We make pool fittings, with our own toolroom and assembly hall, and have no automatic cleaner to sell beside them. We want a corded robot that drives over the floor of a private pool, scrubs it and filters the water.

1. It cleans pools up to 10 m long, with floors of liner, tile or painted concrete. It covers the floor in planned lanes without being steered, at 0.2 m/s or more.
2. It climbs slopes of 15 degrees, also where a shallow entry brings it out of the water, and crosses floor fittings 15 mm high.
3. It filters at least 15 m³/h, and holds 1 kg or 3 litres of dirt, which stays inside when it stops or is lifted.
4. The owner empties it from above, without tools and without turning it over.
5. It runs on our isolated supply: 24 V at the robot, 140 W. Our floating cable is 16 m long and 7.5 mm thick, with a moulded two-pole M16 screw plug 20 mm across. People will haul on it: 110 N.
6. It weighs at most 12.5 kg dry. Each carrying grip takes 160 N upward. Up to 12 kg of water may still be inside as it leaves the pool, and must drain within 10 seconds.
7. It fits our carton: 530 mm wide, 480 mm long, 300 mm high.
8. Everything electrical is sealed to IP68 at 2.5 m depth, in chlorinated water of 5 to 35 °C. The outside stands in full sun.
9. A child's finger, 5.6 mm thick, can't reach the pump's moving parts from outside the closed robot.
10. We plan 20,000 a year at a middle price. We build and maintain our own tools, so left and right, front and rear should share them where they can. Wearing parts are changed with a screwdriver.

The designer's answer:

## What the pool asks

The hardest drive case is the shallow entry, where the robot bears its full weight. With dirt it weighs 12 kg, or 118 N. On 15 degrees the slope takes 31 N, soft wet rollers perhaps 17 N and the cable 10 N: 58 N in all. Up to 12 kg of water still inside would make it about 105 N.

The hardest lift comes just after the water's surface: 11 kg of robot, 1 kg of dirt and 12 kg of water make 235 N, or 118 N a hand. The 160 N asked for leaves a third for a jerk.

## Moving and steering

| Option | At the brief's limits | Verdict |
|---|---|---|
| Steered by the pump's jet | about 7.5 N of thrust against 58 N | too weak |
| One driven axle, a track turning the other | half of 3.3 N m at 34 mm radius pulls 49 N; a stretched track holds about 15 N a run | needs a tensioner |
| Gears to both axles on each side, track as well | gears carry the torque | chosen |

Four foam rollers, 100 mm across, carry, drive and scrub. Left and right halves turn separately on a fixed 10 mm axle, so two motors also steer. A gyroscope holds the lanes.

On each side an 18-tooth pinion drives two 24-tooth idlers toward each end, then 20 teeth on the track wheel. The tracks run 10 mm above the floor and take hold when an edge comes between the rollers. They are moulded about 8 mm short, which is their tension. Their lugs run at 40 mm radius and the foam at 50, so a track that touches also scrubs.

| Drive, each side | Needed | Available |
|---|---|---|
| Wheel torque | 29 N × 0.05 m = 1.45 N m | 3 × 20/18 = 3.3 N m |
| Motor torque, 15% gear loss | 1.5 N m | 3 N m rated, 4 peak |
| The same, undrained | 52 N × 0.05 m × 18/20 / 0.85 = 2.8 N m | 3 N m rated, 4 peak |
| Tooth stress at peak, all on one mesh | 178 N / (8 × 2.5 × 0.31) = 29 MPa | acetal yields near 60 |

The pinion overhangs, so a nylon bush in the side frame supports its shaft outside the gearbox.

## The way of the water

One upright pump in the middle presses all four rollers down alike. Its propeller is 64 mm across with a 13 mm hub and 50 mm of pitch. At 2,800 rpm and a third of slip the water moves at 1.56 m/s through 3,080 mm²: 17 m³/h. The motor gives 0.25 N m, or 73 W.

A filter bag under the base would mean turning 12 kg over. A single cassette would push the pump's 74 mm tower off the middle. Two cassettes, one on each side of the tower, avoid both. Each holds about 265 mm × 6,900 mm² = 1.8 litres below its lid.

Water enters through two nozzles of 125 by 27 mm, which a screw lowers by up to 4 mm to suit the floor. A stiff flap over each inlet falls shut when the pump stops. Sixteen slots, closed from below by two rubber flaps, drain the chamber. A rocking bar with soft fins, moved by lobes on an idler, sweeps what the foam loosens.

## Emptying from above

The lid's rim is also its carrying bail. Raised by 90 degrees, it draws two hooks out of the bezel and the cassette lifts out. Two catches then free the front, which swings down by 85 degrees to bare both cloths. In the robot, the top rib of this door stands 0.2 mm from four ribs of the chassis, so pump pressure can't push it open.

## One dry box for three motors

Separate housings would need leads and glands in the water between them. One box holds all three motors and the board, with one lid, two motor caps and one supply socket.

- The lid's 3 mm gasket is squeezed to 2.4 mm by fourteen screws. At 2.5 m depth, water adds about 460 N of closing force.
- Each drive shaft has two lip seals, and the pump shaft one twin-lip seal.
- Supply, pump and drives have three kinds of plug. The two drives share one kind, so the tank test must catch a swap.

The floating cable enters plug first through the side. A horseshoe clip behind the chassis wall holds its moulded sleeve and takes the 110 N at under 1 MPa.

## Materials and processes

At 20,000 a year nearly everything is moulded. Walls are 2.6 mm in covers and 3 mm in frames, with 0.6 to 1 degree of draft on most faces.

| Pieces | Material | Process |
|---|---|---|
| Covers, bezels, handles, grilles, lid frames and rims | ASA, for the sun | injection moulding |
| Chassis, base, nozzles, side frames, duct, cassettes, roller ends | ABS | injection moulding |
| Motor box, lid, caps, centre supports | PP-GF30 | injection moulding |
| Gears, track wheels and idlers, inlet flaps, cable clip | acetal | injection moulding |
| Corner caps / bushes / propeller | PP / PA6 / PA6-GF30 | injection moulding |
| Tracks / brush / its blades / lid windows | TPU / PVC / TPE / PC | injection moulding |
| Roller tubes | PVC pipe | sawn, faced, bored |
| Axles | stainless 316 | turned, tapped |
| Roller sleeves / floats | foam | cut from cast tube / moulded |
| Gasket, drain flaps, cloths | NBR, EPDM, fabric | die cut |
| Brush spring | stainless 304 | coiled |

Motors, seals, connectors and screws are bought.

Bezels, grilles, side frames, flanks and track covers each serve both ends or sides after a half turn. The two side panels share a mould, with a pin for the cable hole.

## Assembly and service

1. Fit the axles, then the closed motor unit from below.
2. Add brush, rollers, side frames, gears, wheels and tracks.
3. Fit the top cover with its duct, then propeller and outlet grille from above. Side panels and bezels follow, then flanks, track covers, corner caps and base.
4. Pass the cable in, and lower the cassettes.

The outlet grille unhooks from above to clear the propeller. Before the top cover comes off or the motor unit is lowered, the propeller must be drawn out the same way, as it can't pass the ring under the duct. Corner caps prise off to reach the axle screws.

## Check against the brief

1. **Floor and speed:** speed met. 50 rpm at the motor gives 45 at the roller, or 0.24 m/s against 0.2. Lane keeping is to be tested. Length and depth take 12.5 m of the cable; whether the other 3.5 m reach the supply is to be asked of the buyer.
2. **Slope and fittings:** torque met, even undrained; grip needs a friction of 0.5 and is to be tested. Under water the robot weighs far less while the cable still pulls; that weight must be worked out. With the nozzles up, the lowest part that doesn't turn is the brush bar, 19 mm up, less what the foam gives; the roller ends, 16 mm up, and the tracks turn and can climb. Crossing is to be tested. Wound down by 6 mm or more, a nozzle would hang its screw head below 15 mm, so a nut ends its travel at 4 mm: 21 − 4 = 17 mm, less what the foam gives.
3. **Filtering:** 17 m³/h calculated, to be tested with the ring and bars of 9 fitted. Room for dirt is met, with 3.6 litres against 3. Whether the inlet flaps keep it in is to be tested.
4. **Emptying:** met: rim and catches work by hand, and the cassettes lift out upward.
5. **Power and cable:** 120 W of 140 on the slope once drained, met. Left to themselves, both drives at rated torque would bring it to 24 V × 6 A = 144 W, and to 163 W at their current limit. With at most 23 W / (4 A)² = 1.4 Ω, the pump alone could draw 17 A, or 400 W, as it starts. So the board holds the total to 140 / 24 = 5.8 A, by a slower pump start and less flow while the drives pull hard: met with that limit. At the drives' limit the pump keeps 5.8 − 2 × 1.4 = 3 A of its 4, for about 17 × ∛(3/4) = 15.4 m³/h, less what the ring and bars of 9 cost. Whether 15 m³/h remain is to be tested. Only 0.4 m³/h is spare for that loss, which must be worked out first; a greater one needs a taller gap under the duct. The cable's pull is to be tested.
6. **Lifting:** mass not shown: 11 kg is a budget against 12.5, so the pieces must be summed and the robot weighed. At 160 N on the handle's tip, the most loaded of its four screws pulls about 95 N. The base hangs on two screws, 60 N each from the water. Handle, panel, base and draining (about 4 seconds estimated, of 10) are to be tested.
7. **Size:** met, 480 × 430 × 272 mm in 530 × 480 × 300.
8. **Sealing:** to be tested. The pump's seal is the wearing part to watch. Heat in 35 °C water is to be worked out: the pump alone loses 23 W in the box. Acetal, NBR and the 304 spring must be proved in chlorine, and PP caps, PC windows and TPU tracks need sun-stable grades.
9. **Finger:** met by 1 mm, to be gauged on the mouldings. With two rings between its spokes, the outlet grille would take a 5.5 mm rod beside its snap legs. Three rings leave no gap over 4.6 mm, and the third costs about 7% of the grille's opening. With a cassette out, the 19 mm gap under the duct would leave the propeller within reach. There 32 bars, moulded on the duct and tied by a ring above the tower, leave gaps of 4.9 mm. The water keeps about 2,500 mm² between them, less than the propeller's 3,080, so their cost in flow is to be tested. Nothing cuts the power when a cassette is out, so the owner must still switch off first.
10. **Cost and tools:** price not costed. Sharing is met where the shape allows, but the front and rear corner caps are mirror images, and 45 kinds of moulded piece remain a heavy tooling bill. Changing wearing parts with a screwdriver is met only for whole units: the cloths are glued into welded cages, and the fins into the brush bar. The foam sleeves sit unglued between cemented roller ends; wetted, they should stretch over these, to 68 / 55 = 1.24 times their bore, which is to be tried. The pump's pressed-in seal needs a hook as well: missed. Cloths and fins need screwed strips, and the seal a screwed carrier that is changed with it; this adds pieces and tools.

## Wearing parts still to be settled

The model that follows doesn't have the screwed strips and the seal carrier called for under 10. To be worked out are strips that clear the door's swing and the brush's rocking, and a carrier that seals in the tower between the pump's four screws. They must be settled before the moulds of cassettes, brush and motor box are cut.

design.py (build123d, millimetres) builds the pieces and their assembly, and ends with product, the parts list, where each made piece names the folder of its shop programs. Its other words: bodies: what moves as one, the first standing still; joins: how the copies of a body hold; joints: a tree, each at 0 in the pose drawn; stops: copies that meet at the end of a range; couples: gears, screws, belts and cables; followers: pushed along until they touch; rolls: how it runs on the floor; springs: their two ends; cables: drawn only; order: each copy with the way it comes from, and how far; show: about six seconds of the product at work; along: threaded on before the wire is fixed; limbs: a latch, tab or flap that bends as part of its piece; yearly: how many are made in a year; spec: the ratings, loads, sizes and flows of such a product; drives: what moves each axis; tools: tool points with their payload. Part 1 of 4:

FILE: design.py
"""Tracked pool cleaning robot: two geared track drives, four foam rollers, a propeller pump and two filter cassettes.

x runs across, y along the travel, z up. Shell pieces are drawn for the front end (-y) or the right side (+x)
about the robot's own origin, and serve the other end or side after a half turn.
"""
import functools
import math

from build123d import *


# Mouldings
WALL = 2.6  # covers
FRAME_WALL = 3  # chassis, frames, motor box
DRAFT = 1
FINE_DRAFT = 0.6  # bores, ribs and deep walls
SHUT_DRAFT = 3  # where the mould's halves shut on each other
ROOT_R, RIB_R = 1.2, 0.7  # inside corners between walls, and at ribs and in close quarters
GATE_ROOM = 0.6  # for the scar of a gate
SEAM = 0.3
LEAD_IN = 0.8
FAR = 300  # beyond every piece

# Thread-forming screws 4.2 and 3.5: pilot, clearance, boss, room for the head
PILOT, CLEAR, BOSS, HEAD_ROOM = 3.4, 4.6, 8.6, 8.8
SMALL_PILOT, SMALL_CLEAR, SMALL_BOSS = 2.8, 3.9, 7.4

# Upper body: crowned across and along, barrelled in plan
HULL_HALF, HULL_TAPER = 202, 29
HULL_TOP, HULL_FALL = 272, 28
HULL_BOTTOM, HULL_RISE = 109, 24
HULL_END, HULL_STEP = 210, 35
CROWN_R, SHOULDER_R, BILGE_R = 1200, 42, 30
NOSE_Y, NOSE_BOW, NOSE_EDGE_R = 203, 6, 5
MOUTH_HALF, MOUTH_TOP, MOUTH_BOTTOM = 157.5, 230.5, 149.5
THROAT_HALF, THROAT_TOP, THROAT_BOTTOM, THROAT_Y = 152, 227.5, 151, 179
MOUTH_BOW, MOUTH_R = 9, 24
MID_Y = 79  # seam between the middle covers and the two ends
STEP_Y = 120  # where the lid's rim ends
DECK_Z, DECK_SLOPE = 215, 10  # seam under the rim, at STEP_Y
DECK_X, DECK_WALL = 153.5, 3
DECK_SCREW = (177, 143)
WAIST_Z = 148
FLANK_X, FLANK_END = 146, 174
FLANK_SCREW_Y, FLANK_SCREW_Z, FLANK_SEAT_X = 50, 130, 166
CHIN_SCREW_X, CHIN_SCREW_Z, CHIN_Y, CHIN_Z = 152, 138, 179, 131
LIP_DRAINS, LIP_DRAIN_PITCH, LIP_DRAIN_Y, LIP_DRAIN_D = 8, 29, 186, 3
CHIN_RIBS, CHIN_RIB_PITCH, CHIN_LUG_Y, GATE_LAND_Z = 10, 29.5, 161, 116.5
TOP_HALF, TOP_SEAM_X = 136, 82
LIP_Y, LIP_FACE, LIP_SCREW_X, LIP_SCREW_Z = 73, 78.8, 150.5, 246
PANEL_SCREW_Z, PANEL_SEAT_X, PANEL_TRIM_X = 161, 170, 186
RECESS_X, RECESS_HALF = 197, 57
FITTING_Z, FITTING_D, FITTING_BORE, FITTING_SPIGOT = 196, 41, 23.2, 26.6
RELIEF_HOLE, RELIEF_FLANGE, RELIEF_GROOVE, CLIP_T = 20.5, 22.8, 14, 3
OUTLET_D, OUTLET_HUB_D, OUTLET_SPOKES = 68, 18, 16
GUARD_RINGS, GUARD_T, GUARD_H = (19, 24, 29), 1.3, 5  # low rings between the spokes leave no gap for a 5.6 mm finger
COLLAR_Z, GRILLE_LEGS, GRILLE_LEG_W, GRILLE_LEG_T, GRILLE_BARB = 262, 4, 6, 1.2, 0.7
GUIDE_X = 105

# Grille
GRILLE_Y, GRILLE_PLATE = 170, 2.4
SLATS, SLAT_PITCH, SLAT_END_PITCH, SLAT_Z = 7, 11.3, 9.3, 192
UPRIGHTS, UPRIGHT_PITCH, UPRIGHT_GAP = 5, 64.5, 5
GRILLE_SCREW_X, GRILLE_SCREW_Z = 166, 180

# Handle: it leans out from the shoulder
HANDLE_AT, HANDLE_LEAN, HANDLE_H = (183, 0, 234), 33, 36
GRIP_HALF, GRIP_GAP, LINER_T = 58, 19, 2
GRIP_VENT_D, GRIP_VENT_Z = 3.5, 27
HANDLE_SCREWS = [(u, v) for u in (-11, 4) for v in (-64.5, 64.5)]

# Track cover and corner caps
COVER_IN, COVER_OUT, COVER_BOTTOM = 160, 228, 26
COVER_SCREW_Y, COVER_SCREW_Z, COVER_SEAT_X = 28.5, 103, 198
CAP_SEAT_X, CAP_OUT, CAP_WALL = 221, 240, 2
CAP_PROFILE = [(CAP_SEAT_X, 0), (229, 0.3), (233.5, 1.7), (237.5, 4.8), (CAP_OUT, 9)]  # x, and how far the outline has drawn in
SNAP_OFFSET, SNAP_W, SNAP_T, BARB, BARB_BACK = 16, 9, 1.8, 0.8, 40
PRY_Y, PRY_W, PRY_DEEP = 176, 10, 2

# Running gear
AXLE_Y, AXLE_Z, AXLE_D, AXLE_HALF = 165, 50, 10, 217.5
ROLLER_D, ROLLER_IN, ROLLER_OUT = 100, 11, 159
FOAM_BORE = 55  # stretched 9% over the tube
TUBE_D, TUBE_WALL, TUBE_IN, TUBE_OUT = 60, 4, 6.5, 162.5
TUBE_SEAT_D, TUBE_SEAT_L, TUBE_CHAMFER, CEMENT_PLAY = 52.6, 15, 1, 0.1  # bored past the widest pipe that is sold as 60 x 4
END_D, END_FLANGE, END_SPIGOT, END_BOSS = 68, 3, 14, 12
END_WELL, FLOOD_D, FLOOD_R, FLOOD_HOLES = 10, 5.5, 20.5, 6
WHEEL_X = TUBE_OUT + END_FLANGE
WHEEL_SCREW_R, WHEEL_SCREWS = 14.8, 3
TRACK_X, TRACK_W = 182, 22
TRACK_R, TRACK_BAND, LUG_H, COG_H = 34, 3, 3, 2.5
WHEEL_COGS, RUN_COGS = 16, 24
TRACK_STRETCH = 2  # at each end: the loop is moulded short, which is its tension
WHEEL_FLANGE_D, WHEEL_OUT = 75, 208
BUSH_D, BUSH_L, BUSH_FLANGE_D, BUSH_FLANGE = 14, 6, 18, 1.3
BUSH_BARB, BUSH_SLIT, BUSH_PLAY = 0.5, 3.2, 0.3
PEG_D, PEG_SLOT = 3, 3.8
SUPPORT_T, SUPPORT_SCREWS_Z = 4, (54, 78)
HUB_D, HUB_HALF, HUB_GRIP, AXLE_PRESS = 15, 12, 12, 0.08

# Gear train: pinion, two idlers, wheel
MODULE, BACKLASH = 2.5, 0.25
PINION_TEETH, IDLER_TEETH, WHEEL_TEETH = 18, 24, 20  # pinion and idlers
GEAR_X, GEAR_W = 169, 8
DRIVE_Z = 71
FRAME_X, FRAME_SEAT_X = 160.3, 156
FRAME_SCREWS = [(y, z) for y in (-80, 80) for z in (98,)] + [(y, 48) for y in (-36, 36)]
PIN_D, PIN_END, POST_X = 12, 192, 179.5
SOCKET_SLOT = 1.2  # the cover's sockets are that much longer than wide
JOCKEY_Y, JOCKEY_Z, JOCKEY_END = 72, 34, 212
CROSS_PIN_X, CROSS_PIN_D, CROSS_PIN_L, CROSS_HOLE_D = 168, 3, 16, 3.1

# Chassis and base plate
TUB_X, TUB_Y, TUB_Z = 144, 106, 40
SHELF_Z, WELL_Y = 114, 168.5
COAMING = [(141, 202), (128, 216)]  # half of what the end wall rises behind the grille
JAMB_Z, SKIRT_GAP = 234.5, 0.2
DOOR_STOPS, DOOR_STOP_PITCH, DOOR_STOP_PLAY, DOOR_STOP_KNEE, DOOR_STOP_TOP = 4, 82, 0.2, 198, 210  # ribs inside each end wall
BASE_Z, BASE_HALF, BASE_TAB = 24, 160, (170, 35)
BASE_SCREW = (11, -96)
NOZZLE_AT, NOZZLE_SIZE, NOZZLE_WALL, NOZZLE_TRAVEL = (-69, -76), (130, 32), 2.5, 4  # wound down, the screw's head stays 17 mm over the floor
NOZZLE_SCREW_Y, NOZZLE_FLANGE = -50, 4.5
DRAIN_AT, DRAIN_SLOTS, DRAIN_PITCH, DRAIN_SLOT = (80, -60.5), 8, 13, (10, 26)
FLAP_T, FLAP_SQUEEZE, FLAP_ROOT = 1.5, 0.2, 5

# Cassette
CASSETTE_LEAN = 7.5
CAGE_HALF, CAGE_WALL, CAGE_Z, CAGE_TOP = 136.5, 2.4, 48.5, 231
CAGE_FOOT_Z, CAGE_FOOT_IN, CAGE_FOOT_OUT = 62, 57, 95
CAGE_TOP_IN, CAGE_TOP_OUT, CAGE_BROW_Z = 88, 161, 184
CAGE_JOG, CAGE_JOG_Z, CAGE_JOG_H = 2, 92, 6  # the foot is narrower
DOOR_COLUMNS, DOOR_COLUMN_PITCH, BACK_COLUMNS, BACK_COLUMN_PITCH, CAGE_BAR = 5, 52, 4, 65, 6
DOOR_PIVOT_Y, DOOR_PIVOT_Z, DOOR_PIN_D, DOOR_SWING, DOOR_PLAY = 91, 50.9, 4.2, 85, 0.35
DOOR_KNEE, DOOR_SWEEP_R, DOOR_Y, DOOR_TOP, DOOR_LAP, DOOR_RIB_Z = (106, 161), 86, 148, 203, 5, 188
CATCH_X, CATCH_W, CATCH_T, CATCH_SKEW, CATCH_GRIP, CATCH_PINCH = 45, 12, 2, 10, 1.5, 5.5  # the skew and the pinch in degrees
INLET_X, INLET_SEAT_Z, INLET_PIVOT_Y, INLET_PIN_D, INLET_FLAP_T, INLET_SWING = (-126.5, -7.5), 54, 61.7, 4, 2, 70
CAGE_SCREW_X, CAGE_SCREWS_Y = 142, (102, 146)
RUNNER_X, GUIDE_PAD_X, GUIDE_TOP, FUNNEL_Y, FUNNEL_TOP = 140.6, 137.1, 125, 127, 211
CLOTH_T = 1

# Lid. Its rim is a bail: lifted, it draws two hooks out of the bezel, and the cassette is carried by it
LID_BACK_HALF, LID_FRONT_HALF, LID_CORNER_Y, LID_FRONT_Y, LID_EDGE = 169, 161, 174, 180, 2.2
LID_BAND, LID_NOTCH_X, LID_VENT_D, LID_VENT_Y = 11, 104, 4, 88.7
WINDOW_GATE = 14
RIM_SEAM, RIM_SWING, RIM_HALF = 0.9, 90, 191.5
PIVOT_Y, PIVOT_Z, PIVOT_D, PIVOT_END = 129, 241, 5, 158.5
PIVOT_SCREW, PIVOT_CAP_T = (160.3, 137.5), 3
PIVOT_CAP_W, PIVOT_CAP_NOSE, POST_W, POST_PLAY = 8.2, 5.4, 3.8, 0.1  # the nose passes beside the bezel
HOOK_R, HOOK_T, HOOK_X, HOOK_WINDOW = 19.7, 4.5, (159.6, 170.1), (159, 177, 216, 225.5)
HOOK_NECK_X, HOOK_ROOT, CHEEK_T, CHEEK_REACH = 164.1, 10, 4.5, 28  # the root in degrees
DETENT_Y, DETENT_W, DETENT_T, DETENT_LEG, DETENT_GRIP, DETENT_RAMP, DETENT_BEND = 159, 10, 1.8, 12, 0.8, 35, 3  # ramp and bend in degrees

# Motor unit
BOX_X, BOX_Y, BOX_Z, BOX_TOP, BOX_FLANGE = 118, 39, 36, 124, 4
BOX_SIDE_SCREWS = [(x, y) for x in (-108, -46, 0, 46, 108) for y in (-45.5, 45.5)]
BOX_END_SCREWS = [(x, y) for x in (-124.5, 124.5) for y in (-14, 14)]
BOX_SCREWS = BOX_SIDE_SCREWS + BOX_END_SCREWS
BOX_EARS = [(x, y) for x in (-136.5, 136.5) for y in (-42, 42)]
TOWER_D, TOWER_TOP = 74, 201
MOTOR_X, MOTOR_CAP_T, MOTOR_CAP_SCREW_R = 128, 4, 28
GEARBOX_D, GEARBOX_L, DRIVE_CAN_L, DRIVE_BOSS_D, DRIVE_PCD, DRIVE_SHAFT_END = 36, 39.5, 57, 22, 28, 178
SHAFT_D = 8
DRIVE_SEAL, PUMP_SEAL = (14, 4), (19, 7)
PUMP_D, PUMP_L, PUMP_PCD, PUMP_BOSS_D = 63, 95, 45, 25
PROP_Z, PROP_D, PROP_HUB_D, PROP_H, PROP_PITCH, BLADES, BLADE_ARC = 224, 64, 13, 20, 50, 3, 96
PROP_SHAFT_D, PROP_FLAT = 6, 5.3
DUCT_Z, DUCT_TOP, DUCT_EAR, DUCT_SCREW_R = 220, 260, 2.4, 44
DUCT_BARS, DUCT_BAR_T = 32, 1.9  # they keep fingers from the propeller while a cassette is out
SOCKET_X, BAG = 80, (60, 44, 10)
BOARD_AT, BOARD_SIZE, BOARD_HOLES, BOARD_T = (-76, 0, 111), (72, 62), (62, 52), 1.6
FLOAT_X, FLOAT_SIZE, FLOAT_Z = 96, (76, 124, 34), 222

# Vibrating brush
BRUSH_LEAN, BRUSH_ARM, BRUSH_BAR_D, BRUSH_PIN_D = 30, 24, 6, 5
CAM_R, CAM_LIFT, CAM_LOBES = 9, 1.2, 6
SPRING_X, SPRING_ARM, SPRING_D, SPRING_WIRE, SPRING_FITTED, SPRING_FREE, SPRING_COILS = 155.4, 15, 6, 0.5, 9, 14, 6
ARM_T = 5.4
BLADE_X, BLADE_L, BLADE_T, BLADE_ROOT, JAW_END, JAW_T = 80, 134, 1.2, 4, 9, 4.6
FINS, FIN_GAP, FIN_ROOT = 17, 1.4, 13


def tan(degrees):
    return math.tan(math.radians(degrees))


def polar(r, degrees):
    return r * math.cos(math.radians(degrees)), r * math.sin(math.radians(degrees))


def outline(points):
    """A closed wire through corners (u, v) or (u, v, radius)."""
    ends = []
    for before, corner, after in zip(points[-1:] + points[:-1], points, points[1:] + points[:1]):
        at, r = Vector(corner[:2]), corner[2] if len(corner) > 2 else 0
        a, b = (Vector(before[:2]) - at).normalized(), (Vector(after[:2]) - at).normalized()
        half = math.acos(max(-1, min(1, a.dot(b)))) / 2
        ends.append([at + a * (r / math.tan(half)), at + (a + b).normalized() * (r / math.sin(half) - r), at + b * (r / math.tan(half))] if r else [at])
    edges = []
    for here, there in zip(ends, ends[1:] + ends[:1]):
        edges += [Edge.make_three_point_arc(*here)] if len(here) > 1 else []
        edges.append(Edge.make_line(here[-1], there[0]))
    return Wire(edges)


def grown(points, by):
    """The same corners, with every side moved outward."""
    hand = math.copysign(1, sum(a[0] * b[1] - a[1] * b[0] for a, b in zip(points, points[1:] + points[:1])))
    moved = []
    for before, corner, after in zip(points[-1:] + points[:-1], points, points[1:] + points[:1]):
        at = Vector(corner[:2])
        a, b = (at - Vector(before[:2])).normalized(), (Vector(after[:2]) - at).normalized()
        at += Vector(a.Y + b.Y, -a.X - b.X) * (hand * by / (1 + a.dot(b)))
        r = corner[2] if len(corner) > 2 else 0
        moved.append((at.X, at.Y, r and max(r + by * hand * math.copysign(1, a.cross(b).Z), 0.4)))
    return moved


def oblong(u0, u1, v0, v1, r=0):
    return [(u0, v0, r), (u1, v0, r), (u1, v1, r), (u0, v1, r)]


def mirrored(half):
    """A whole outline from its half at u > 0."""
    return half + [(-p[0], *p[1:]) for p in half[::-1] if p[0]]


def prism(plane, points, start, end, draft=0):
    """The outline at height start over the plane, drawn to height end and narrowing by the draft."""
    first = plane.offset(start) * outline(points)
    if not draft:
        return Solid.extrude(Face(first), plane.z_dir * (end - start))
    return Solid.make_loft([first, plane.offset(end) * outline(grown(points, -abs(end - start) * tan(draft)))], ruled=True)


def block(x0, x1, y0, y1, z0, z1):
    return Solid.make_box(abs(x1 - x0), abs(y1 - y0), abs(z1 - z0), Plane((min(x0, x1), min(y0, y1), min(z0, z1))))


def rod(d, start, end, draft=0):
    """A round boss or hole of diameter d at start, narrowing by the draft toward end."""
    way = Vector(end) - Vector(start)
    plane = Plane(Vector(start), z_dir=way.normalized())
    return Solid.make_cone(d / 2, d / 2 - way.length * tan(draft), way.length, plane) if draft else Solid.make_cylinder(d / 2, way.length, plane)


def pilot(d, mouth, end):
    """A deep cored hole for a thread-forming screw, with draft."""
    return rod(d + 0.1, mouth, end, FINE_DRAFT)


def turned(points):
    """The section (radius, z) revolved about z."""
    return Solid.revolve(Face(Plane.XZ * outline(points)), 360, Axis.Z)


def edges_at(part, axis, level):
    """The edges that lie level at that coordinate."""
    return part.edges().filter_by(lambda edge: all(abs((edge @ t).dot(axis.direction) - level) < 0.01 for t in (0, 0.5, 1)))


def both(shape, plane=Plane.YZ):
    return [shape, shape.mirror(plane)]


def half_turn(shape):
    return [shape, shape.rotate(Axis.Z, 180)]


def arched(y, half, top, bottom, top_bow, bottom_bow, top_r, bottom_r):
    """A section across the body: bowed top and bottom, upright sides, round corners."""
    bows = []
    for way, crown, bow, r in ((1, top, top_bow, top_r), (-1, bottom, bottom_bow, bottom_r)):
        big = (half**2 + bow**2) / 2 / bow
        lean = math.asin((half - r) / (big - r))
        z = crown - way * (big - (big - r) * math.cos(lean))
        corner = [Vector(way * (half - r + r * math.sin(a)), y, z + way * r * math.cos(a)) for a in (math.pi / 2, math.pi / 4 + lean / 2, lean)]
        bows.append([*corner, Vector(0, y, crown), *(Vector(-p.X, y, p.Z) for p in corner[::-1])])
    edges = []
    for here, there in (bows, bows[::-1]):
        edges += [Edge.make_three_point_arc(*here[k:k + 3]) for k in (0, 2, 4)] + [Edge.make_line(here[-1], there[0])]
    return Wire(edges)


# ---------------------------------------------------------------- the skin, and the covers that are cut from it


@functools.cache
def hull(inset=0):
    """The upper body as one solid; inset gives the room inside a wall of that thickness."""
    sections = []
    for y in range(-HULL_END, HULL_END + 1, HULL_STEP):
        s = abs(y) / HULL_END
        half = HULL_HALF - HULL_TAPER * s**2 - inset
        sections.append(arched(y, half, HULL_TOP - HULL_FALL * s**2 - inset, HULL_BOTTOM + HULL_RISE * s**6 + inset * (1 + 0.2 * s**6),
                               half**2 / 2 / CROWN_R, 2 + 14 * s**4, SHOULDER_R - inset, BILGE_R + 12 * s**5 - inset))
    return Solid.make_loft(sections)


def crown_z(x, y):
    return HULL_TOP - HULL_FALL * (y / HULL_END) ** 2 - x**2 / 2 / CROWN_R


def deck_z(y):
    return DECK_Z - (abs(y) - STEP_Y) * tan(DECK_SLOPE)


def over_deck(lift=0, back=-STEP_Y):
    """All that lies over the sloping seam between bezel and rim."""
    return prism(Plane.YZ, [(-FAR, deck_z(FAR) + lift), (back, deck_z(back) + lift), (back, FAR), (-FAR, FAR)], -FAR, FAR)


def mouth(y, grow=0):
    """The oval opening of the bezel at that depth."""
    s = (y - THROAT_Y) / (NOSE_Y - THROAT_Y)
    half, top, bottom = (a + (b - a) * s for a, b in ((THROAT_HALF, MOUTH_HALF), (THROAT_TOP, MOUTH_TOP), (THROAT_BOTTOM, MOUTH_BOTTOM)))
    return arched(-y, half + grow, top + grow, bottom - grow, MOUTH_BOW, MOUTH_BOW, MOUTH_R + grow, MOUTH_R + grow)


def funnel(grow=0, back=THROAT_Y):
    return Solid.make_loft([mouth(back, grow), mouth(HULL_END, grow)], ruled=True)


@functools.cache
def nose(inset=0):
    """The front end of the upper body, with its bowed face."""
    front, back = inset - NOSE_Y, -MID_Y - SEAM / 2 + (5 if inset else 0)
    edge = front + NOSE_BOW * (HULL_END / 175) ** 2
    with BuildPart() as end:
        with BuildSketch():
            with BuildLine():
                ThreePointArc((-HULL_END, edge), (0, front), (HULL_END, edge))
                Polyline((HULL_END, edge), (HULL_END, back), (-HULL_END, back), (-HULL_END, edge))
            make_face()
        extrude(amount=FAR)
        add(hull(inset), mode=Mode.INTERSECT)
        fillet(end.faces().filter_by(GeomType.CYLINDER)[0].edges(), NOSE_EDGE_R - inset)
    return end.part.solid()


def lid_plan(grow=0, back=MID_Y + SEAM):
    """The lid from above, with its bowed front edge."""
    side = LID_BACK_HALF + (MID_Y + SEAM - back) * (LID_BACK_HALF - LID_FRONT_HALF) / (LID_CORNER_Y - MID_Y - SEAM)
    return grown(mirrored([(side, -back, 5), (LID_FRONT_HALF, -LID_CORNER_Y, 7), (0, -LID_FRONT_Y - 5, 2200)]), grow)


def flank_room(grow=0):
    """Side view of the lower quarters, which the flanks take from the bezels."""
    side = mirrored([(FLANK_END, 90), (FLANK_END - 1, 146, 15), (FLANK_END - 11, 169, 8), (MID_Y, WAIST_Z)])
    return prism(Plane.YZ, grown(side, grow), -FAR, FAR)


def chin_pocket(grow=0):
    """The recess under the bezel's face."""
    half = CHIN_SCREW_X + 3 + grow
    with BuildPart() as pocket:
        for y, lift in ((CHIN_Y - grow, 0), (HULL_END + 5, 0.6)):
            with BuildSketch(Plane.XZ.offset(y)):
                with BuildLine():
                    top = CHIN_Z + grow + lift
                    ThreePointArc((-half - lift, top + 11.5), (0, top), (half + lift, top + 11.5))
                    Polyline((half + lift, top + 11.5), (half - 14 + lift, 100), (14 - half - lift, 100), (-half - lift, top + 11.5))
                make_face()
        loft(ruled=True)
        fillet(pocket.faces().sort_by(Axis.Y)[-1].edges().filter_by(GeomType.CIRCLE), ROOT_R + grow)
    return pocket.part.solid()


def chin_recesses(grow=0):
    return both(rod(HEAD_ROOM + 2 * grow, (CHIN_SCREW_X, -CHIN_Y + 2.4 + grow, CHIN_SCREW_Z), (CHIN_SCREW_X, -HULL_END, CHIN_SCREW_Z), -DRAFT))


def deck_holes():
    x, y = DECK_SCREW
    return both(rod(CLEAR, (x, -y, 204), (x, -y, 220))) + both(rod(10, (x, -y, deck_z(y) - 1), (x, -y, 220)))


LIP_DRAIN_X = [(k - (LIP_DRAINS - 1) / 2) * LIP_DRAIN_PITCH for k in range(LIP_DRAINS)]


def lip_drains(d=LIP_DRAIN_D):
    """They empty the lower lip of the bezel's mouth."""
    return [rod(d, (x, -LIP_DRAIN_Y, MOUTH_BOTTOM - 5 + MOUTH_BOW * (x / MOUTH_HALF) ** 2), (x, -LIP_DRAIN_Y, MOUTH_BOTTOM + 12)) for x in LIP_DRAIN_X]


def make_bezel():
    with BuildPart() as room:
        add(nose(WALL))
        add(funnel(WALL), mode=Mode.SUBTRACT)
        fillet([e for e in room.edges(Select.NEW) if e.center().Y < -THROAT_Y - 5], ROOT_R)
        add(chin_pocket(WALL), mode=Mode.SUBTRACT)
        fillet(room.edges(Select.NEW).sort_by(SortBy.LENGTH)[-2:], ROOT_R)
        add(chin_recesses(WALL), mode=Mode.SUBTRACT)
    with BuildPart() as bezel:
        add(nose())
        add([funnel(0, THROAT_Y - 1), chin_pocket(), *chin_recesses()], mode=Mode.SUBTRACT)
        add(room.part, mode=Mode.SUBTRACT)
        add([over_deck(), flank_room(SEAM / 2), prism(Plane.XY, lid_plan(SEAM, 60), CAGE_TOP - 1, FAR)], mode=Mode.SUBTRACT)
        with BuildPart() as inside:  # deck, step and grille bosses, trimmed to the shell
            deck = [(-HULL_END, deck_z(HULL_END)), (-STEP_Y, DECK_Z), (-STEP_Y, FAR), (WALL - STEP_Y, FAR), (WALL - STEP_Y, deck_z(STEP_Y - WALL) - DECK_WALL), (-HULL_END, deck_z(HULL_END) - DECK_WALL)]
            plan = [(DECK_X - 0.1, -HULL_END), (HULL_END, -HULL_END), (HULL_END, -MID_Y), (DECK_X + 1.5, -MID_Y), (DECK_X + 1.5, 3 - GRILLE_Y), (DECK_X - 0.1, 3 - GRILLE_Y)]
            add(both(prism(Plane.YZ, deck, 0, FAR) & prism(Plane.XY, plan, 0, FAR + 1)))
            add(both(rod(SMALL_BOSS, (GRILLE_SCREW_X, -GRILLE_Y - GRILLE_PLATE, GRILLE_SCREW_Z), (GRILLE_SCREW_X, -HULL_END, GRILLE_SCREW_Z), -FINE_DRAFT)))
            add([funnel(WALL / 2, THROAT_Y - 1), prism(Plane.XY, lid_plan(SEAM, 60), CAGE_TOP - 1, FAR)], mode=Mode.SUBTRACT)
            add(nose(WALL / 2), mode=Mode.INTERSECT)
        fillet([e for e in bezel.edges(Select.NEW) if e.length > 40 and abs(e.center().X) > DECK_SCREW[0]], RIB_R)
        with BuildPart() as upstands:  # side walls of the filter well
            plan = [(DECK_X, -GRILLE_Y), (DECK_X + 0.9, -MID_Y - SEAM), (DECK_X + 2.8, -MID_Y - SEAM), (DECK_X + 3.3, -STEP_Y), (DECK_X + 2.7, -GRILLE_Y)]
            add(both(prism(Plane.XY, plan, 180, CAGE_TOP - 1)))
            add(prism(Plane.YZ, [(-GRILLE_Y, deck_z(GRILLE_Y) - DECK_WALL), (-MID_Y, deck_z(MID_Y) - DECK_WALL), (-MID_Y, CAGE_TOP - 1.5), (-STEP_Y, CAGE_TOP - 1), (-GRILLE_Y, CAGE_TOP - 9)], -FAR, FAR), mode=Mode.INTERSECT)
        fillet([e for e in bezel.edges(Select.NEW) if e.length > 45 and abs(e.center().X) > DECK_X + 2 and e.center().Y < -STEP_Y - 10], ROOT_R)
        with BuildPart() as ribs:
            for k in range(CHIN_RIBS):
                x = (k - (CHIN_RIBS - 1) / 2) * CHIN_RIB_PITCH
                add(prism(Plane.XZ, oblong(x - 1, x + 1, 110, CHIN_Z + 1.5 + 11.5 * (x / 155) ** 2), CHIN_Y - 1, NOSE_Y - NOSE_BOW - 2, FINE_DRAFT))
            add(hull(0.4), mode=Mode.INTERSECT)
        add(both(pilot(SMALL_PILOT, (GRILLE_SCREW_X, -GRILLE_Y - GRILLE_PLATE, GRILLE_SCREW_Z), (GRILLE_SCREW_X, -NOSE_Y + 12, GRILLE_SCREW_Z))), mode=Mode.SUBTRACT)
        add(both(rod(CLEAR, (CHIN_SCREW_X, -CHIN_Y, CHIN_SCREW_Z), (CHIN_SCREW_X, -GRILLE_Y, CHIN_SCREW_Z))), mode=Mode.SUBTRACT)
        add(block(-7, 7, 2.6 - CHIN_Y, -FLANK_END - 0.3, GATE_LAND_Z, GATE_LAND_Z + 2))  # flat for the gate
        hook_windows = both(prism(Plane.XZ, oblong(*HOOK_WINDOW, 1), STEP_Y - WALL - 0.1, STEP_Y + 0.1))
        add(deck_holes() + lip_drains() + hook_windows, mode=Mode.SUBTRACT)
    return bezel.part


def rim_vents():
    """Holes that let the air out of the rim as the robot sinks."""
    return [rod(3, (x, -y, 237), (x, -y, FAR)) for x, y in ((-122, 184), (-41, 187), (41, 187), (122, 184))] + both(rod(4.5, (168, -176, 218), (168, -176, FAR)))


def swung(r, degrees):
    """A point of the side view about the rim's pivot; the angle runs from straight down toward the middle."""
    y, z = polar(r, degrees - 90)
    return y - PIVOT_Y, z + PIVOT_Z


def pivot_rod(r, start, end):
    return rod(2 * r, (start, -PIVOT_Y, PIVOT_Z), (end, -PIVOT_Y, PIVOT_Z))


def over_rim_seam(lift=0):
    """All that the rim may take: its front edge rests on the bezel's deck, and its heel swings clear of it."""
    heel, toe = STEP_Y + SEAM, NOSE_Y - 5
    fall = (DECK_Z + 0.55 - deck_z(toe)) / (toe - heel)
    return prism(Plane.YZ, [(-FAR, deck_z(toe) - (FAR - toe) * fall + lift), (-heel - lift, DECK_Z + 0.55 + lift), (-heel - lift, FAR), (-FAR, FAR)], -FAR, FAR)


def rim_corner(grow=0):
    """What would strike the bezel's step as the rim swings up."""
    return block(-FAR, FAR, -PIVOT_Y, -MID_Y, PIVOT_Z, FAR) - pivot_rod(PIVOT_Y - STEP_Y - SEAM - grow, -FAR, FAR)


def rim_opening(grow=0):
    """The room for the lid frame, with draft up and down from the pivots; over the hooks' necks it runs all one way."""
    plan, neck = lid_plan(RIM_SEAM + grow, 60), block(-FAR, FAR, swung(HOOK_R, HOOK_ROOT)[0], 0, 0, FAR)
    low, high = (prism(Plane.XY, plan, PIVOT_Z, end, -FINE_DRAFT) for end in (150, 320))
    return [low - neck, prism(Plane.XY, plan, PIVOT_Z, 150, FINE_DRAFT) & neck, high]


def rim_hook(start, root, tip=50):
    """An arc about the pivot, so that a pull on the cassette can't open it; its tip has a lead-in."""
    wedge = [swung(HOOK_R - 3, root), swung(2 * HOOK_R, root), swung(2 * HOOK_R, tip), swung(HOOK_R + 2.3, tip), swung(HOOK_R - 0.7, tip - 9)]
    return prism(Plane.YZ, wedge, start, HOOK_X[1]) & (pivot_rod(HOOK_R + HOOK_T, 0, FAR) - pivot_rod(HOOK_R, 0, FAR))


LID_SIDE = Vector(LID_BACK_HALF - LID_FRONT_HALF, LID_CORNER_Y - MID_Y - SEAM).normalized()
DETENT_PLANE = Plane(Vector(LID_FRONT_HALF, -LID_CORNER_Y, CAGE_TOP - DETENT_LEG) + LID_SIDE * (LID_CORNER_Y - DETENT_Y), x_dir=(LID_SIDE.Y, -LID_SIDE.X, 0), z_dir=-LID_SIDE)  # on the lower edge of the frame's leg
DETENT_DROP = (DETENT_GRIP - 0.1) / tan(DETENT_RAMP)


def make_lid_rim():
    stop = RIM_SWING - math.degrees(math.acos((PIVOT_Z - CAGE_TOP) / HOOK_R))
    with BuildPart() as room:
        add(nose(WALL))
        add(funnel(WALL), mode=Mode.SUBTRACT)
        fillet([e for e in room.edges(Select.NEW) if e.center().Y < -THROAT_Y - 5], ROOT_R)
        add(both(prism(Plane.XY, oblong(PIVOT_END - 0.1, FAR, -FAR, 8.5 - NOSE_Y), 200, 240, -DRAFT)), mode=Mode.SUBTRACT)  # with draft in the legs
    with BuildPart() as rim:
        add(nose())
        add(funnel(0, THROAT_Y - 1), mode=Mode.SUBTRACT)
        add(room.part, mode=Mode.SUBTRACT)
        with BuildPart() as cheeks:  # they carry pivots and hooks
            add(prism(Plane.XY, lid_plan(RIM_SEAM + CHEEK_T, 60), 255, DECK_Z, FINE_DRAFT))
            add(prism(Plane.YZ, [(-PIVOT_Y - CHEEK_REACH, 255), (-PIVOT_Y - 1, DECK_Z), (-MID_Y, DECK_Z), (-MID_Y, 255)], -FAR, FAR), mode=Mode.INTERSECT)
            add(pivot_rod(HOOK_R + HOOK_T, -FAR, FAR), mode=Mode.INTERSECT)
            add(nose(WALL / 2), mode=Mode.INTERSECT)
        add(over_rim_seam(), mode=Mode.INTERSECT)
        add([*rim_opening(), rim_corner()], mode=Mode.SUBTRACT)
        add(both(pivot_rod(PIVOT_D / 2, PIVOT_END, LID_BACK_HALF - 1.5)))
        add(both(rim_hook(HOOK_NECK_X, HOOK_ROOT)) + both(rim_hook(HOOK_X[0], stop)))  # the wide tip stops under the lid frame when the rim stands upright
        with BuildPart() as detents:  # two blades click under the lid frame's legs and keep the rim down
            face, top = RIM_SEAM - 0.5, DETENT_LEG + 15
            ramp, lean = (face + DETENT_GRIP) / tan(DETENT_RAMP), top * tan(FINE_DRAFT)
            blade = [(face + lean, top), (face, ramp - DETENT_DROP), (-DETENT_GRIP, -DETENT_DROP), (face, -ramp - DETENT_DROP), (face + DETENT_T, -ramp - DETENT_DROP), (face + DETENT_T + lean + 0.05, top)]
            add(both(prism(DETENT_PLANE, blade, -DETENT_W / 2, DETENT_W / 2)))
            add(nose(WALL / 2), mode=Mode.INTERSECT)
        add(rim_vents(), mode=Mode.SUBTRACT)
        add(both(block(RIM_HALF, FAR, -FAR, 0, 0, FAR)), mode=Mode.SUBTRACT)  # a flat on the heel's corner takes the gate
    return rim.part


def slat(k):
    """One bowed slat of the grille, counted from the middle one."""
    mid, end, half = SLAT_Z + k * SLAT_PITCH, SLAT_Z + k * SLAT_END_PITCH, THROAT_HALF + 2
    with BuildPart() as bar:
        for y, t in ((GRILLE_Y + 1, 1.3), (THROAT_Y - SEAM, 0.9)):
            with BuildSketch(Plane.XZ.offset(y)):
                with BuildLine():
                    ThreePointArc((-half, end + t), (0, mid + t + 0.2), (half, end + t))
                    Line((half, end + t), (half, end - t))
                    ThreePointArc((half, end - t), (0, mid - t + 0.2), (-half, end - t))
                    Line((-half, end - t), (-half, end + t))
                make_face()
        loft(ruled=True)
    return bar.part.solid()


def grille_edge(grow, start, end):
    """The grille's outline, drawn from one depth to another with draft."""
    return Solid.make_loft([Pos(0, THROAT_Y - start) * mouth(THROAT_Y, grow), Pos(0, THROAT_Y - end) * mouth(THROAT_Y, grow - 0.2)], ruled=True)


def make_grille():
    face = GRILLE_Y + GRILLE_PLATE
    with BuildPart() as grille:
        add(grille_edge(1.2, GRILLE_Y, THROAT_Y - 0.1))
        add(grille_edge(-0.8, THROAT_Y, face), mode=Mode.SUBTRACT)
        with BuildPart() as louvres:
            add([slat(k - SLATS // 2) for k in range(SLATS)])
            add(grille_edge(0.2, GRILLE_Y + 0.5, THROAT_Y), mode=Mode.INTERSECT)
        fillet(edges_at(grille, Axis.Y, -face), RIB_R)
        with BuildPart() as uprights:
            for k in range(UPRIGHTS):
                for side in (-1, 1):
                    x = (k - UPRIGHTS // 2) * UPRIGHT_PITCH + side * UPRIGHT_GAP / 2
                    add(prism(Plane.XZ, oblong(x - 0.9, x + 0.9, MOUTH_BOTTOM, MOUTH_TOP), face - 0.5, face + 3.5, 2))
            add(grille_edge(0.2, GRILLE_Y + 0.5, THROAT_Y), mode=Mode.INTERSECT)
        ear = [(THROAT_HALF - 4, GRILLE_SCREW_Z - 7), (GRILLE_SCREW_X + 6, GRILLE_SCREW_Z - 6, 5), (GRILLE_SCREW_X + 6, GRILLE_SCREW_Z + 6, 5), (THROAT_HALF - 4, GRILLE_SCREW_Z + 7)]
        add(both(prism(Plane.XZ, ear, GRILLE_Y, face)))
        add(both(rod(SMALL_CLEAR, (GRILLE_SCREW_X, -GRILLE_Y, GRILLE_SCREW_Z), (GRILLE_SCREW_X, -face, GRILLE_SCREW_Z))), mode=Mode.SUBTRACT)
    return grille.part


def screw_cups(spots, seat_x, grow, end_x=HULL_END + 30):
    """Deep recesses along x for screw heads: grow 0 is the hollow, a wall's thickness its outside."""
    return [rod(HEAD_ROOM + 2 * grow, (seat_x + WALL - grow, y, z), (end_x, y, z), -FINE_DRAFT) for y, z in spots]


def through_x(d, spots, start, end, draft=0):
    return [rod(d, (start, y, z), (end, y, z), draft) for y, z in spots]


FLANK_SCREWS = [(-FLANK_SCREW_Y, FLANK_SCREW_Z), (FLANK_SCREW_Y, FLANK_SCREW_Z)]


def make_flank():
    with BuildPart() as room:
        add(hull(WALL))
        add(screw_cups(FLANK_SCREWS, FLANK_SEAT_X, WALL), mode=Mode.SUBTRACT)
        fillet(room.edges(Select.NEW), RIB_R)
    with BuildPart() as flank:
        add(hull())
        add(flank_room(-SEAM / 2), mode=Mode.INTERSECT)
        add(block(FLANK_X, FAR, -FAR, FAR, 0, FAR), mode=Mode.INTERSECT)
        add(room.part, mode=Mode.SUBTRACT)
        add(screw_cups(FLANK_SCREWS, FLANK_SEAT_X, 0) + through_x(CLEAR, FLANK_SCREWS, FLANK_SEAT_X - 1, FLANK_SEAT_X + 4), mode=Mode.SUBTRACT)
    return flank.part


HANDLE_PLANE = Plane(HANDLE_AT, x_dir=(polar(1, HANDLE_LEAN)[1], 0, -polar(1, HANDLE_LEAN)[0]), z_dir=(polar(1, HANDLE_LEAN)[0], 0, polar(1, HANDLE_LEAN)[1]))


def finger_recess(grow=0):
    """The hollow under the handle, which runs out down the side."""
    side = [(151, 285), (154, 251, 6), (168, 228, 25), (RECESS_X, 217, 6), (RECESS_X, 175, 4), (225, 160), (225, 285)]
    with BuildPart() as recess:
        add(prism(Plane.XZ, grown(side, grow), -FAR, FAR))
        add(prism(Plane.YZ, oblong(-RECESS_HALF - grow, RECESS_HALF + grow, 172 - grow, FAR, 9 + grow), 205, 140, 2), mode=Mode.INTERSECT)
    return recess.part.solid()


@functools.cache
def panel_body(inset=0, root=0):
    half, low = MID_Y - SEAM / 2 - inset, WAIST_Z + SEAM / 2 - (4 if inset else 0)
    with BuildPart() as body:
        add(prism(Plane.YZ, oblong(-half, half, low, FAR), TOP_HALF + SEAM - (4 if inset else 0), HULL_END, 0.5))
        add(hull(inset), mode=Mode.INTERSECT)
        add(prism(HANDLE_PLANE, oblong(-40, 40, -90, 90), -inset, 30), mode=Mode.SUBTRACT)  # flat seat of the handle
        if root:
            ends = body.faces().sort_by(Axis.Y)
            fillet([e for end in (ends[0], ends[-1]) for e in end.edges() if e.center().X > TOP_HALF and e.center().Z > WAIST_Z], root)
        add(finger_recess(inset), mode=Mode.SUBTRACT)
        if root:
            fillet([e for e in body.edges(Select.NEW) if not FITTING_Z - 24 < e.center().Z < HANDLE_AT[2] - 5], RIB_R)
        add(screw_cups([(0, PANEL_SCREW_Z)], PANEL_SEAT_X, inset), mode=Mode.SUBTRACT)
        if root:
            fillet(body.edges(Select.NEW), root)
    return body.part.solid()


def panel_trim():
    return prism(Plane.XZ, [(120, 120), (PANEL_TRIM_X, 120), (PANEL_TRIM_X, 205), (160, 234), (120, 236)], -FAR, FAR) - block(PANEL_SEAT_X - 1, FAR, -12, 12, WAIST_Z, PANEL_SCREW_Z + 10)


def handle_holes():
    """Slots along x, so that the mould needs no slanted pins."""
    middles = [HANDLE_PLANE.from_local_coords((u, v, -WALL / 2)) for u, v in HANDLE_SCREWS]
    return [prism(Plane.YZ, oblong(p.Y - CLEAR / 2, p.Y + CLEAR / 2, p.Z - 2.7, p.Z + 2.7, 2.2), p.X - 4, p.X + 4) for p in middles]


def lip_holes(d, start, end):
    return both(rod(d, (LIP_SCREW_X, start, LIP_SCREW_Z), (LIP_SCREW_X, end, LIP_SCREW_Z)), Plane.XZ)


def make_side_panel():
    with BuildPart() as panel:
        add(panel_body())
        add(panel_body(WALL, ROOT_R), mode=Mode.SUBTRACT)
        add(panel_trim(), mode=Mode.SUBTRACT)
        add(through_x(CLEAR, [(0, PANEL_SCREW_Z)], PANEL_SEAT_X - 1, PANEL_SEAT_X + 4) + handle_holes() + lip_holes(CLEAR, LIP_Y, MID_Y + 1), mode=Mode.SUBTRACT)
    return panel.part


def make_entry_panel():
    with BuildPart() as panel:
        add(make_side_panel())
        add(through_x(FITTING_SPIGOT + CEMENT_PLAY, [(0, FITTING_Z)], RECESS_X - 5, RECESS_X + 1), mode=Mode.SUBTRACT)
    return panel.part


def make_cable_fitting():
    """About its own axis, with the side panel at z = 0. The floating cable's plug passes through it, and its strain relief lies in it."""
    r, bore, spigot = FITTING_D / 2, FITTING_BORE / 2, FITTING_SPIGOT / 2
    with BuildPart() as fitting:
        add(turned([(bore, -WALL), (spigot - 0.45, -WALL), (spigot - 0.05, 0.4 - WALL), (spigot, 0), (14.3, 0), (14.7, 16.4), (r - 2.6, 14.4), (r - 2.5, 11), (r, 11), (r - 0.2, 16, 2.5), (13.6, 20.5, 1.5), (bore + 0.25, 20.5)]))
    return fitting.part


def make_cable_clip():
    """A horseshoe that snaps into the strain relief's groove and bears on the chassis' wall from inside; it opens toward +x."""
    r = RELIEF_GROOVE / 2
    with BuildPart() as clip:
        with BuildSketch():
            Circle(r + 8)
            with Locations((-r - 10, 0)):  # finger tab
                RectangleRounded(16, 12, 3)
            Circle(r + 0.1, mode=Mode.SUBTRACT)
            add(Face(outline([(0, 0.6 - r), (r - 2, 0.6 - r), (r + 9, -r - 2), (r + 9, r + 2), (r - 2, r - 0.6), (0, r - 0.6)])), mode=Mode.SUBTRACT)
        extrude(amount=CLIP_T)
    return clip.part


def handle_body(inset=0):
    rows = [(0, -26, 24, MID_Y - SEAM), (6, -22.3, 17, 77.6), (14, -20.4, 14, 76.2), (24, -19.2, 12.8, 74.4), (HANDLE_H, -18.4, 12, 72)]
    with BuildPart() as body:
        for z, top, bottom, half in rows:
            steep = 1 + 0.5 * (z < 10)
            with BuildSketch(Plane.XY.offset(z - inset * (z == HANDLE_H) - 0.5 * (inset > 0 and z == 0))):
                add(Face(outline(oblong(top + inset * (steep + 1) / 2, bottom - inset * steep, inset - half, half - inset, max(2 + z / 5 - inset, 1)))))
        loft()
        fillet(body.faces().sort_by(Axis.Z)[-1].edges(), max(4.5 - inset, 1))
    return body.part.solid()


def grip_opening(grow=0):
    return prism(Plane.YZ, mirrored([(GRIP_HALF + grow + 0.7, -2), (GRIP_HALF + grow, GRIP_GAP + grow, 8 + grow)]), -40, 40)


def make_handle():
    """In its own frame: z leads out from the shoulder."""
    with BuildPart() as room:
        add(handle_body(WALL))
        add(both(prism(Plane.YZ, [(GRIP_HALF - 9, -1), (GRIP_HALF + WALL + 0.2, -1), (GRIP_HALF + WALL + 0.7, 40), (GRIP_HALF - 0.2, 40), (GRIP_HALF + 0.2, GRIP_GAP - 9), (GRIP_HALF - 9, GRIP_GAP - 9)], -40, 40), Plane.XZ), mode=Mode.SUBTRACT)
        for y in (-38, -13, 13, 38):  # ribs across the grip
            add(prism(Plane.XY, oblong(-30, 30, y - 0.7, y + 0.7), GRIP_GAP + LINER_T, 40, -FINE_DRAFT), mode=Mode.SUBTRACT)
        add([rod(BOSS, (u, v, -1), (u, v, 40), -FINE_DRAFT) for u, v in HANDLE_SCREWS], mode=Mode.SUBTRACT)
    with BuildPart() as handle:
        add(handle_body())
        add(prism(Plane.XZ, [(22.2, -1), (21.9, 4), (30, 4), (30, -1)], -90, 90), mode=Mode.SUBTRACT)  # a land in place of a feather edge
        add([room.part, grip_opening(), rod(GRIP_VENT_D, (-25, 0, GRIP_VENT_Z), (-10, 0, GRIP_VENT_Z))], mode=Mode.SUBTRACT)
        add([pilot(PILOT, (u, v, 0), (u, v, HANDLE_H - WALL - 1)) for u, v in HANDLE_SCREWS], mode=Mode.SUBTRACT)
    return handle.part


def make_handle_liner():
    """It closes the grip from below, and lies on the ribs."""
    with BuildPart() as liner:
        add(prism(Plane.XY, oblong(-16.6, 9, 5 - GRIP_HALF, GRIP_HALF - 5, 1.5), GRIP_GAP, GRIP_GAP + LINER_T, 3))
    return liner.part


DUCT_SCREWS = [polar(DUCT_SCREW_R, 45 + 90 * k) for k in range(4)]
FLOAT_POSTS = [(FLOAT_X, -36), (FLOAT_X, 36)]
GUIDE_SEAT_Z = 262
LIP_SECTION = [(LIP_Y, 230), (LIP_Y + 2.5, 230), (LIP_Y + 2.9, 275), (LIP_Y - 0.4, 275)]


def make_top_cover():
    half = MID_Y - SEAM / 2
    with BuildPart() as cover:
        add(block(-TOP_HALF, TOP_HALF, -half, half, 240, FAR))
        add(hull(), mode=Mode.INTERSECT)
        add(hull(WALL), mode=Mode.SUBTRACT)
        with BuildPart() as under:
            with BuildPart() as lips:  # along both wells, with an ear at each end
                add(both(prism(Plane.YZ, LIP_SECTION, -FAR, FAR), Plane.XZ))
                add([copy for pad in both(block(TOP_HALF + 0.5, FAR, LIP_Y + 1, half - WALL - 0.2, 230, 275)) for copy in both(pad, Plane.XZ)])  # the side panels bear on these
                edge = [(0, 252, 900), (TOP_HALF - 6, 240), (TOP_HALF + 3, JAMB_Z + SEAM), (LIP_SCREW_X + 5, JAMB_Z + SEAM, 4), (LIP_SCREW_X + 4.8, 254, 4), (TOP_HALF, 256.3), (TOP_HALF, 280)]
                add(prism(Plane.XZ, mirrored(edge), -FAR, FAR), mode=Mode.INTERSECT)
            add(rod(OUTLET_D + 9, (0, 0, COLLAR_Z), (0, 0, FAR), -DRAFT))  # the outlet grille snaps under this collar
            add([rod(SMALL_BOSS, (x, y, DUCT_TOP), (x, y, FAR), -FINE_DRAFT) for x, y in DUCT_SCREWS])
            for x, y in FLOAT_POSTS:
                add(half_turn(rod(9, (x, y, FLOAT_Z + 6), (x, y, FAR), -FINE_DRAFT)))
                add(half_turn(rod(12.5, (x, y, FLOAT_Z + FLOAT_SIZE[2]), (x, y, FAR), -FINE_DRAFT)))
                add(half_turn(rod(6, (x, y, FLOAT_Z + 6), (x, y, FAR), FINE_DRAFT)), mode=Mode.SUBTRACT)
            add(rod(13, (GUIDE_X, 0, GUIDE_SEAT_Z), (GUIDE_X, 0, FAR), -DRAFT))
            add(hull(WALL / 2), mode=Mode.INTERSECT)
        fillet([e for e in cover.edges(Select.NEW) if e.length > 200], RIB_R)  # at the roots of lips and collar
        add(rod(OUTLET_D + 4.4, (0, 0, DUCT_TOP), (0, 0, FAR), FINE_DRAFT), mode=Mode.SUBTRACT)
        add([rod(SMALL_PILOT, (x, y, DUCT_TOP), (x, y, DUCT_TOP + 9)) for x, y in DUCT_SCREWS], mode=Mode.SUBTRACT)
        add([rod(8, (GUIDE_X, 0, GUIDE_SEAT_Z + 2.4), (GUIDE_X, 0, FAR), -DRAFT), rod(SMALL_CLEAR, (GUIDE_X, 0, 250), (GUIDE_X, 0, FAR))], mode=Mode.SUBTRACT)
        add([hole for pair in lip_holes(CLEAR, LIP_Y - 2, MID_Y) for hole in both(pair)], mode=Mode.SUBTRACT)
        with BuildPart(mode=Mode.PRIVATE) as seams:  # the seams of the two shoulder fields
            field = mirrored([(100, FAR), (100, TOP_SEAM_X), (13, TOP_SEAM_X, 3), (10, GUIDE_X + 10, 5)])
            for points in ([(y, x, *r) for x, y, *r in field], oblong(-FAR, -TOP_SEAM_X, -100, 100)):
                add(prism(Plane.XY, grown(points, 0.5), 250, FAR) - prism(Plane.XY, grown(points, -0.5), 250, FAR))
            add(hull(0.6), mode=Mode.SUBTRACT)
        add(seams.part, mode=Mode.SUBTRACT)
    return cover.part


GRILLE_KEY = 180 / OUTLET_SPOKES  # between two spokes
GRILLE_LEG_ANGLES = [360 * (k + 0.5) / GRILLE_LEGS + GRILLE_KEY for k in range(GRILLE_LEGS)]
GRILLE_R, GRILLE_H = OUTLET_D / 2 + 1.9, HULL_TOP - DUCT_TOP

def grille_leg_cuts():
    """What frees a snap leg in the ring, between two spokes."""
    half, root = GRILLE_LEG_W / 2, GRILLE_H - 1.7
    lean = root * tan(SHUT_DRAFT) / 2
    slits = prism(Plane.YZ, mirrored([(half + 1.2 + 3 * lean, 0), (half + 1.2 + lean, root)]), OUTLET_D / 2 - 1.5, GRILLE_R + 1)
    leg = prism(Plane.YZ, mirrored([(half - lean, 0), (half + lean, root)]), 0, FAR)
    return slits - (leg & prism(Plane.XY, oblong(GRILLE_R - GRILLE_LEG_T - 0.05, FAR, -FAR, FAR), 0, root, -FINE_DRAFT))


def grille_keyways():
    return half_turn(prism(Plane.XY, oblong(OUTLET_D / 2 - 1, GRILLE_R + 1, -1.8, 1.8), 0, 2.8, 2).rotate(Axis.Z, GRILLE_KEY))


def make_outlet_grille():
    """About its own axis, standing on the duct. It snaps in from above, and is hooked out to clear the propeller."""
    r, hub, high = OUTLET_D / 2, OUTLET_HUB_D / 2, GRILLE_H
    catch = COLLAR_Z - DUCT_TOP + 0.25
    barb = [(GRILLE_R - 0.5, 0), (GRILLE_R, 0), (GRILLE_R + GRILLE_BARB, catch - GRILLE_BARB - 0.3), (GRILLE_R + GRILLE_BARB, catch - GRILLE_BARB), (GRILLE_R - 0.5, catch + 0.5)]
    with BuildPart() as grille:
        add(turned([(r - 0.3, 0), (GRILLE_R, 0), (GRILLE_R - 0.2, high - 0.5), (r - 0.1, high - 0.5)]))
        for angle in GRILLE_LEG_ANGLES:
            add((turned(barb) & block(0, FAR, -GRILLE_LEG_W / 2 - 0.5, GRILLE_LEG_W / 2 + 0.5, 0, high)).rotate(Axis.Z, angle))
            add(grille_leg_cuts().rotate(Axis.Z, angle), mode=Mode.SUBTRACT)
        add(grille_keyways(), mode=Mode.SUBTRACT)
        add(turned([(hub - 2.2, 0), (hub + 0.2, 0), (hub, high, 1.5), (0, high), (0, high - 2.2), (hub - 2.4, high - 2.2)]))
        for k in range(OUTLET_SPOKES):
            add(prism(Plane.XY, oblong(hub - 1, r + 1, -0.85, 0.85), 0, high - 0.7, DRAFT).rotate(Axis.Z, k * 360 / OUTLET_SPOKES))
        add([turned([(ring - GUARD_T / 2, 0), (ring + GUARD_T / 2, 0), (ring + GUARD_T / 2 - 0.08, GUARD_H), (ring - GUARD_T / 2 + 0.08, GUARD_H)]) for ring in GUARD_RINGS])
    return grille.part


@functools.cache
def fender(inset=0):
    """The track cover as a solid: a low fender at each end and a hump between them."""
    inner = mirrored([(205, 0), (205, 110, 46), (90, 137, 8), (74, 176, 16), (0, 184, 500)])
    outer = mirrored([(200, 0), (198.5, 92, 38), (84, 118, 8), (72, 124, 16), (0, 139, 300)])
    with BuildPart() as body:
        for x, points in ((COVER_IN - 10, inner), (COVER_OUT - inset, outer)):
            with BuildSketch(Plane.YZ.offset(x)):
                add(Face(outline(grown(points, -inset))))
        loft(ruled=True)
        fillet([e for e in body.faces().sort_by(Axis.X)[-1].edges() if e.center().Z > 10], 6.5 - inset)
        add(prism(Plane.XZ, grown([(COVER_OUT - 13, 10), (COVER_OUT + 2, 54), (COVER_OUT + 9, -9), (COVER_OUT - 13, -9)], inset), -FAR, FAR), mode=Mode.SUBTRACT)
    return body.part.solid()


def cap_plan(grow=0):
    """Side view of a front corner cap: a disc with a tail that guards the corner."""
    return grown([(-202, 65, 3), (-202, 40, 18), (-187, 24, 20), (-131, 32, 28), (-131, 89, 28), (-173, 88, 23), (-188, 65, 3)], grow)


def wheel_arch(grow=0):
    """End view of the opening that the track cover leaves round wheel and track."""
    edge = [(140, -20), (214.5, -20), (214.5, 81, 10), (173, 93, 18), (165, 113.5, 6), (COVER_IN, 114), (COVER_IN, 200), (140, 200)]
    return prism(Plane.XZ, grown(edge, grow), -FAR, FAR)


def cover_hem():
    """What lies under the track cover's lower edge: round at the corners, notched in the middle."""
    return prism(Plane.YZ, mirrored([(FAR, -20), (FAR, 62), (200.5, 62), (200.5, 41, 17), (186.5, COVER_BOTTOM, 19), (49, COVER_BOTTOM, 4), (38, 41, 6)]), 140, FAR)


def snap_spots(y):
    return [(y, AXLE_Z + 6 + side * SNAP_OFFSET) for side in (-1, 1)]


COVER_SCREWS = [(-COVER_SCREW_Y, COVER_SCREW_Z), (COVER_SCREW_Y, COVER_SCREW_Z)]
JOCKEY_PINS = [(-JOCKEY_Y, JOCKEY_Z), (JOCKEY_Y, JOCKEY_Z)]
JOCKEY_SOCKET_X, AXLE_SOCKET_X = TRACK_X + TRACK_W + 1.5, WHEEL_OUT + BUSH_FLANGE + 0.5


def slotted_x(d, spots, start, end, draft=0):
    """Sockets that hold a pin up and down, the way it is loaded, and leave it room along y, where the two mouldings shrink unlike."""
    with BuildPart() as socket:
        for x, wide in ((start, d), (end, d - 2 * (end - start) * tan(draft))):
            with BuildSketch(Plane.YZ.offset(x)):
                SlotCenterToCenter(SOCKET_SLOT, wide)
        loft(ruled=True)
    return [Pos(0, y, z) * socket.part.solid() for y, z in spots]


def lead_in(d, spots, mouth_x, socket=through_x):
    """Chamfers at the mouths of sockets that open toward the middle."""
    return socket(d + 2 * LEAD_IN, spots, mouth_x, mouth_x + 2 * LEAD_IN, 30)


def make_track_cover():
    screws, axles, jockeys = COVER_SCREWS, [(-AXLE_Y, AXLE_Z), (AXLE_Y, AXLE_Z)], JOCKEY_PINS
    seat = CAP_SEAT_X - FRAME_WALL
    with BuildPart() as room:
        add(fender(WALL))
        add(both(prism(Plane.YZ, cap_plan(SEAM + WALL), seat, FAR, -DRAFT), Plane.XZ), mode=Mode.SUBTRACT)
        add(screw_cups(screws, COVER_SEAT_X, WALL), mode=Mode.SUBTRACT)
        fillet([e for e in room.edges(Select.NEW) if e.center().X > CAP_SEAT_X], ROOT_R)
    with BuildPart() as cover:
        add(fender())
        add(both(prism(Plane.YZ, cap_plan(SEAM), CAP_SEAT_X, FAR, -DRAFT), Plane.XZ), mode=Mode.SUBTRACT)
        add(room.part, mode=Mode.SUBTRACT)
        with BuildPart(mode=Mode.PRIVATE) as arch:
            add(wheel_arch())
            add(block(COVER_SEAT_X - 1, FAR, -50, 50, 90, 115), mode=Mode.SUBTRACT)
        add([arch.part, cover_hem(), hull(-SEAM)], mode=Mode.SUBTRACT)
        fillet([e for e in edges_at(cover, Axis.X, COVER_OUT - WALL) if e.geom_type == GeomType.CIRCLE and abs(e.center().Y) > 120 and e.center().Z < 95 and e.length > 45], RIB_R)  # round the caps' seats
        with BuildPart() as posts:  # sockets for the pins of the side frame
            add(slotted_x(PIN_D + 4.4, GEAR_PINS, POST_X, FAR, -FINE_DRAFT) + through_x(PIN_D + 4.4, [(0, DRIVE_Z)], POST_X, FAR, -FINE_DRAFT))
            add(slotted_x(PIN_D + 3, jockeys, JOCKEY_SOCKET_X, FAR, -FINE_DRAFT))
            add(fender(WALL / 2), mode=Mode.INTERSECT)
        fillet(cover.edges(Select.NEW), RIB_R)
        add(prism(Plane.YZ, oblong(-112, 112, DRIVE_Z - 0.8, DRIVE_Z + 0.8), 212, FAR, -FINE_DRAFT) & fender(WALL / 2))
        add(slotted_x(PIN_D - 0.1, GEAR_PINS, POST_X, COVER_OUT - WALL, FINE_DRAFT) + through_x(PIN_D - 0.1, [(0, DRIVE_Z)], POST_X, COVER_OUT - WALL, FINE_DRAFT), mode=Mode.SUBTRACT)
        add([bore & fender(WALL) for bore in slotted_x(PIN_D - 0.3, jockeys, JOCKEY_SOCKET_X, COVER_OUT, FINE_DRAFT)], mode=Mode.SUBTRACT)
        add(lead_in(PIN_D - 0.1, GEAR_PINS, POST_X, slotted_x) + lead_in(PIN_D - 0.3, jockeys, JOCKEY_SOCKET_X, slotted_x), mode=Mode.SUBTRACT)
        add(through_x(AXLE_D + 5.4, axles, AXLE_SOCKET_X, seat + 1, -FINE_DRAFT))
        add(through_x(AXLE_D + 0.3, axles, WHEEL_OUT, AXLE_HALF, FINE_DRAFT) + lead_in(AXLE_D + 0.3, axles, AXLE_SOCKET_X) + through_x(5.5, axles, AXLE_HALF - 1, CAP_OUT), mode=Mode.SUBTRACT)
        add(screw_cups(screws, COVER_SEAT_X, 0) + through_x(CLEAR, screws, COVER_SEAT_X - 1, COVER_SEAT_X + 4), mode=Mode.SUBTRACT)
        for y, z in snap_spots(-AXLE_Y) + snap_spots(AXLE_Y):
            add(block(seat - 1, CAP_SEAT_X + 1, y - SNAP_W / 2 - 0.3, y + SNAP_W / 2 + 0.3, z - 1.6, z + 1.6), mode=Mode.SUBTRACT)
    return cover.part


def cap_body(inset=0):
    """A skirt, a rounded shoulder and a flat face; the tail falls away toward the corner."""
    skirt, *shoulder = (Plane.YZ.offset(x - inset) * outline(cap_plan(-inset - shrink)) for x, shrink in CAP_PROFILE)
    with BuildPart() as body:
        add([Solid.make_loft([skirt, shoulder[0]], ruled=True), Solid.make_loft(shoulder)])
        add(prism(Plane.XY, grown([(CAP_OUT + 2, -160), (CAP_OUT - 10, -210), (CAP_OUT + 20, -210), (CAP_OUT + 20, -160)], inset), 0, 100), mode=Mode.SUBTRACT)
    return body.part.solid()
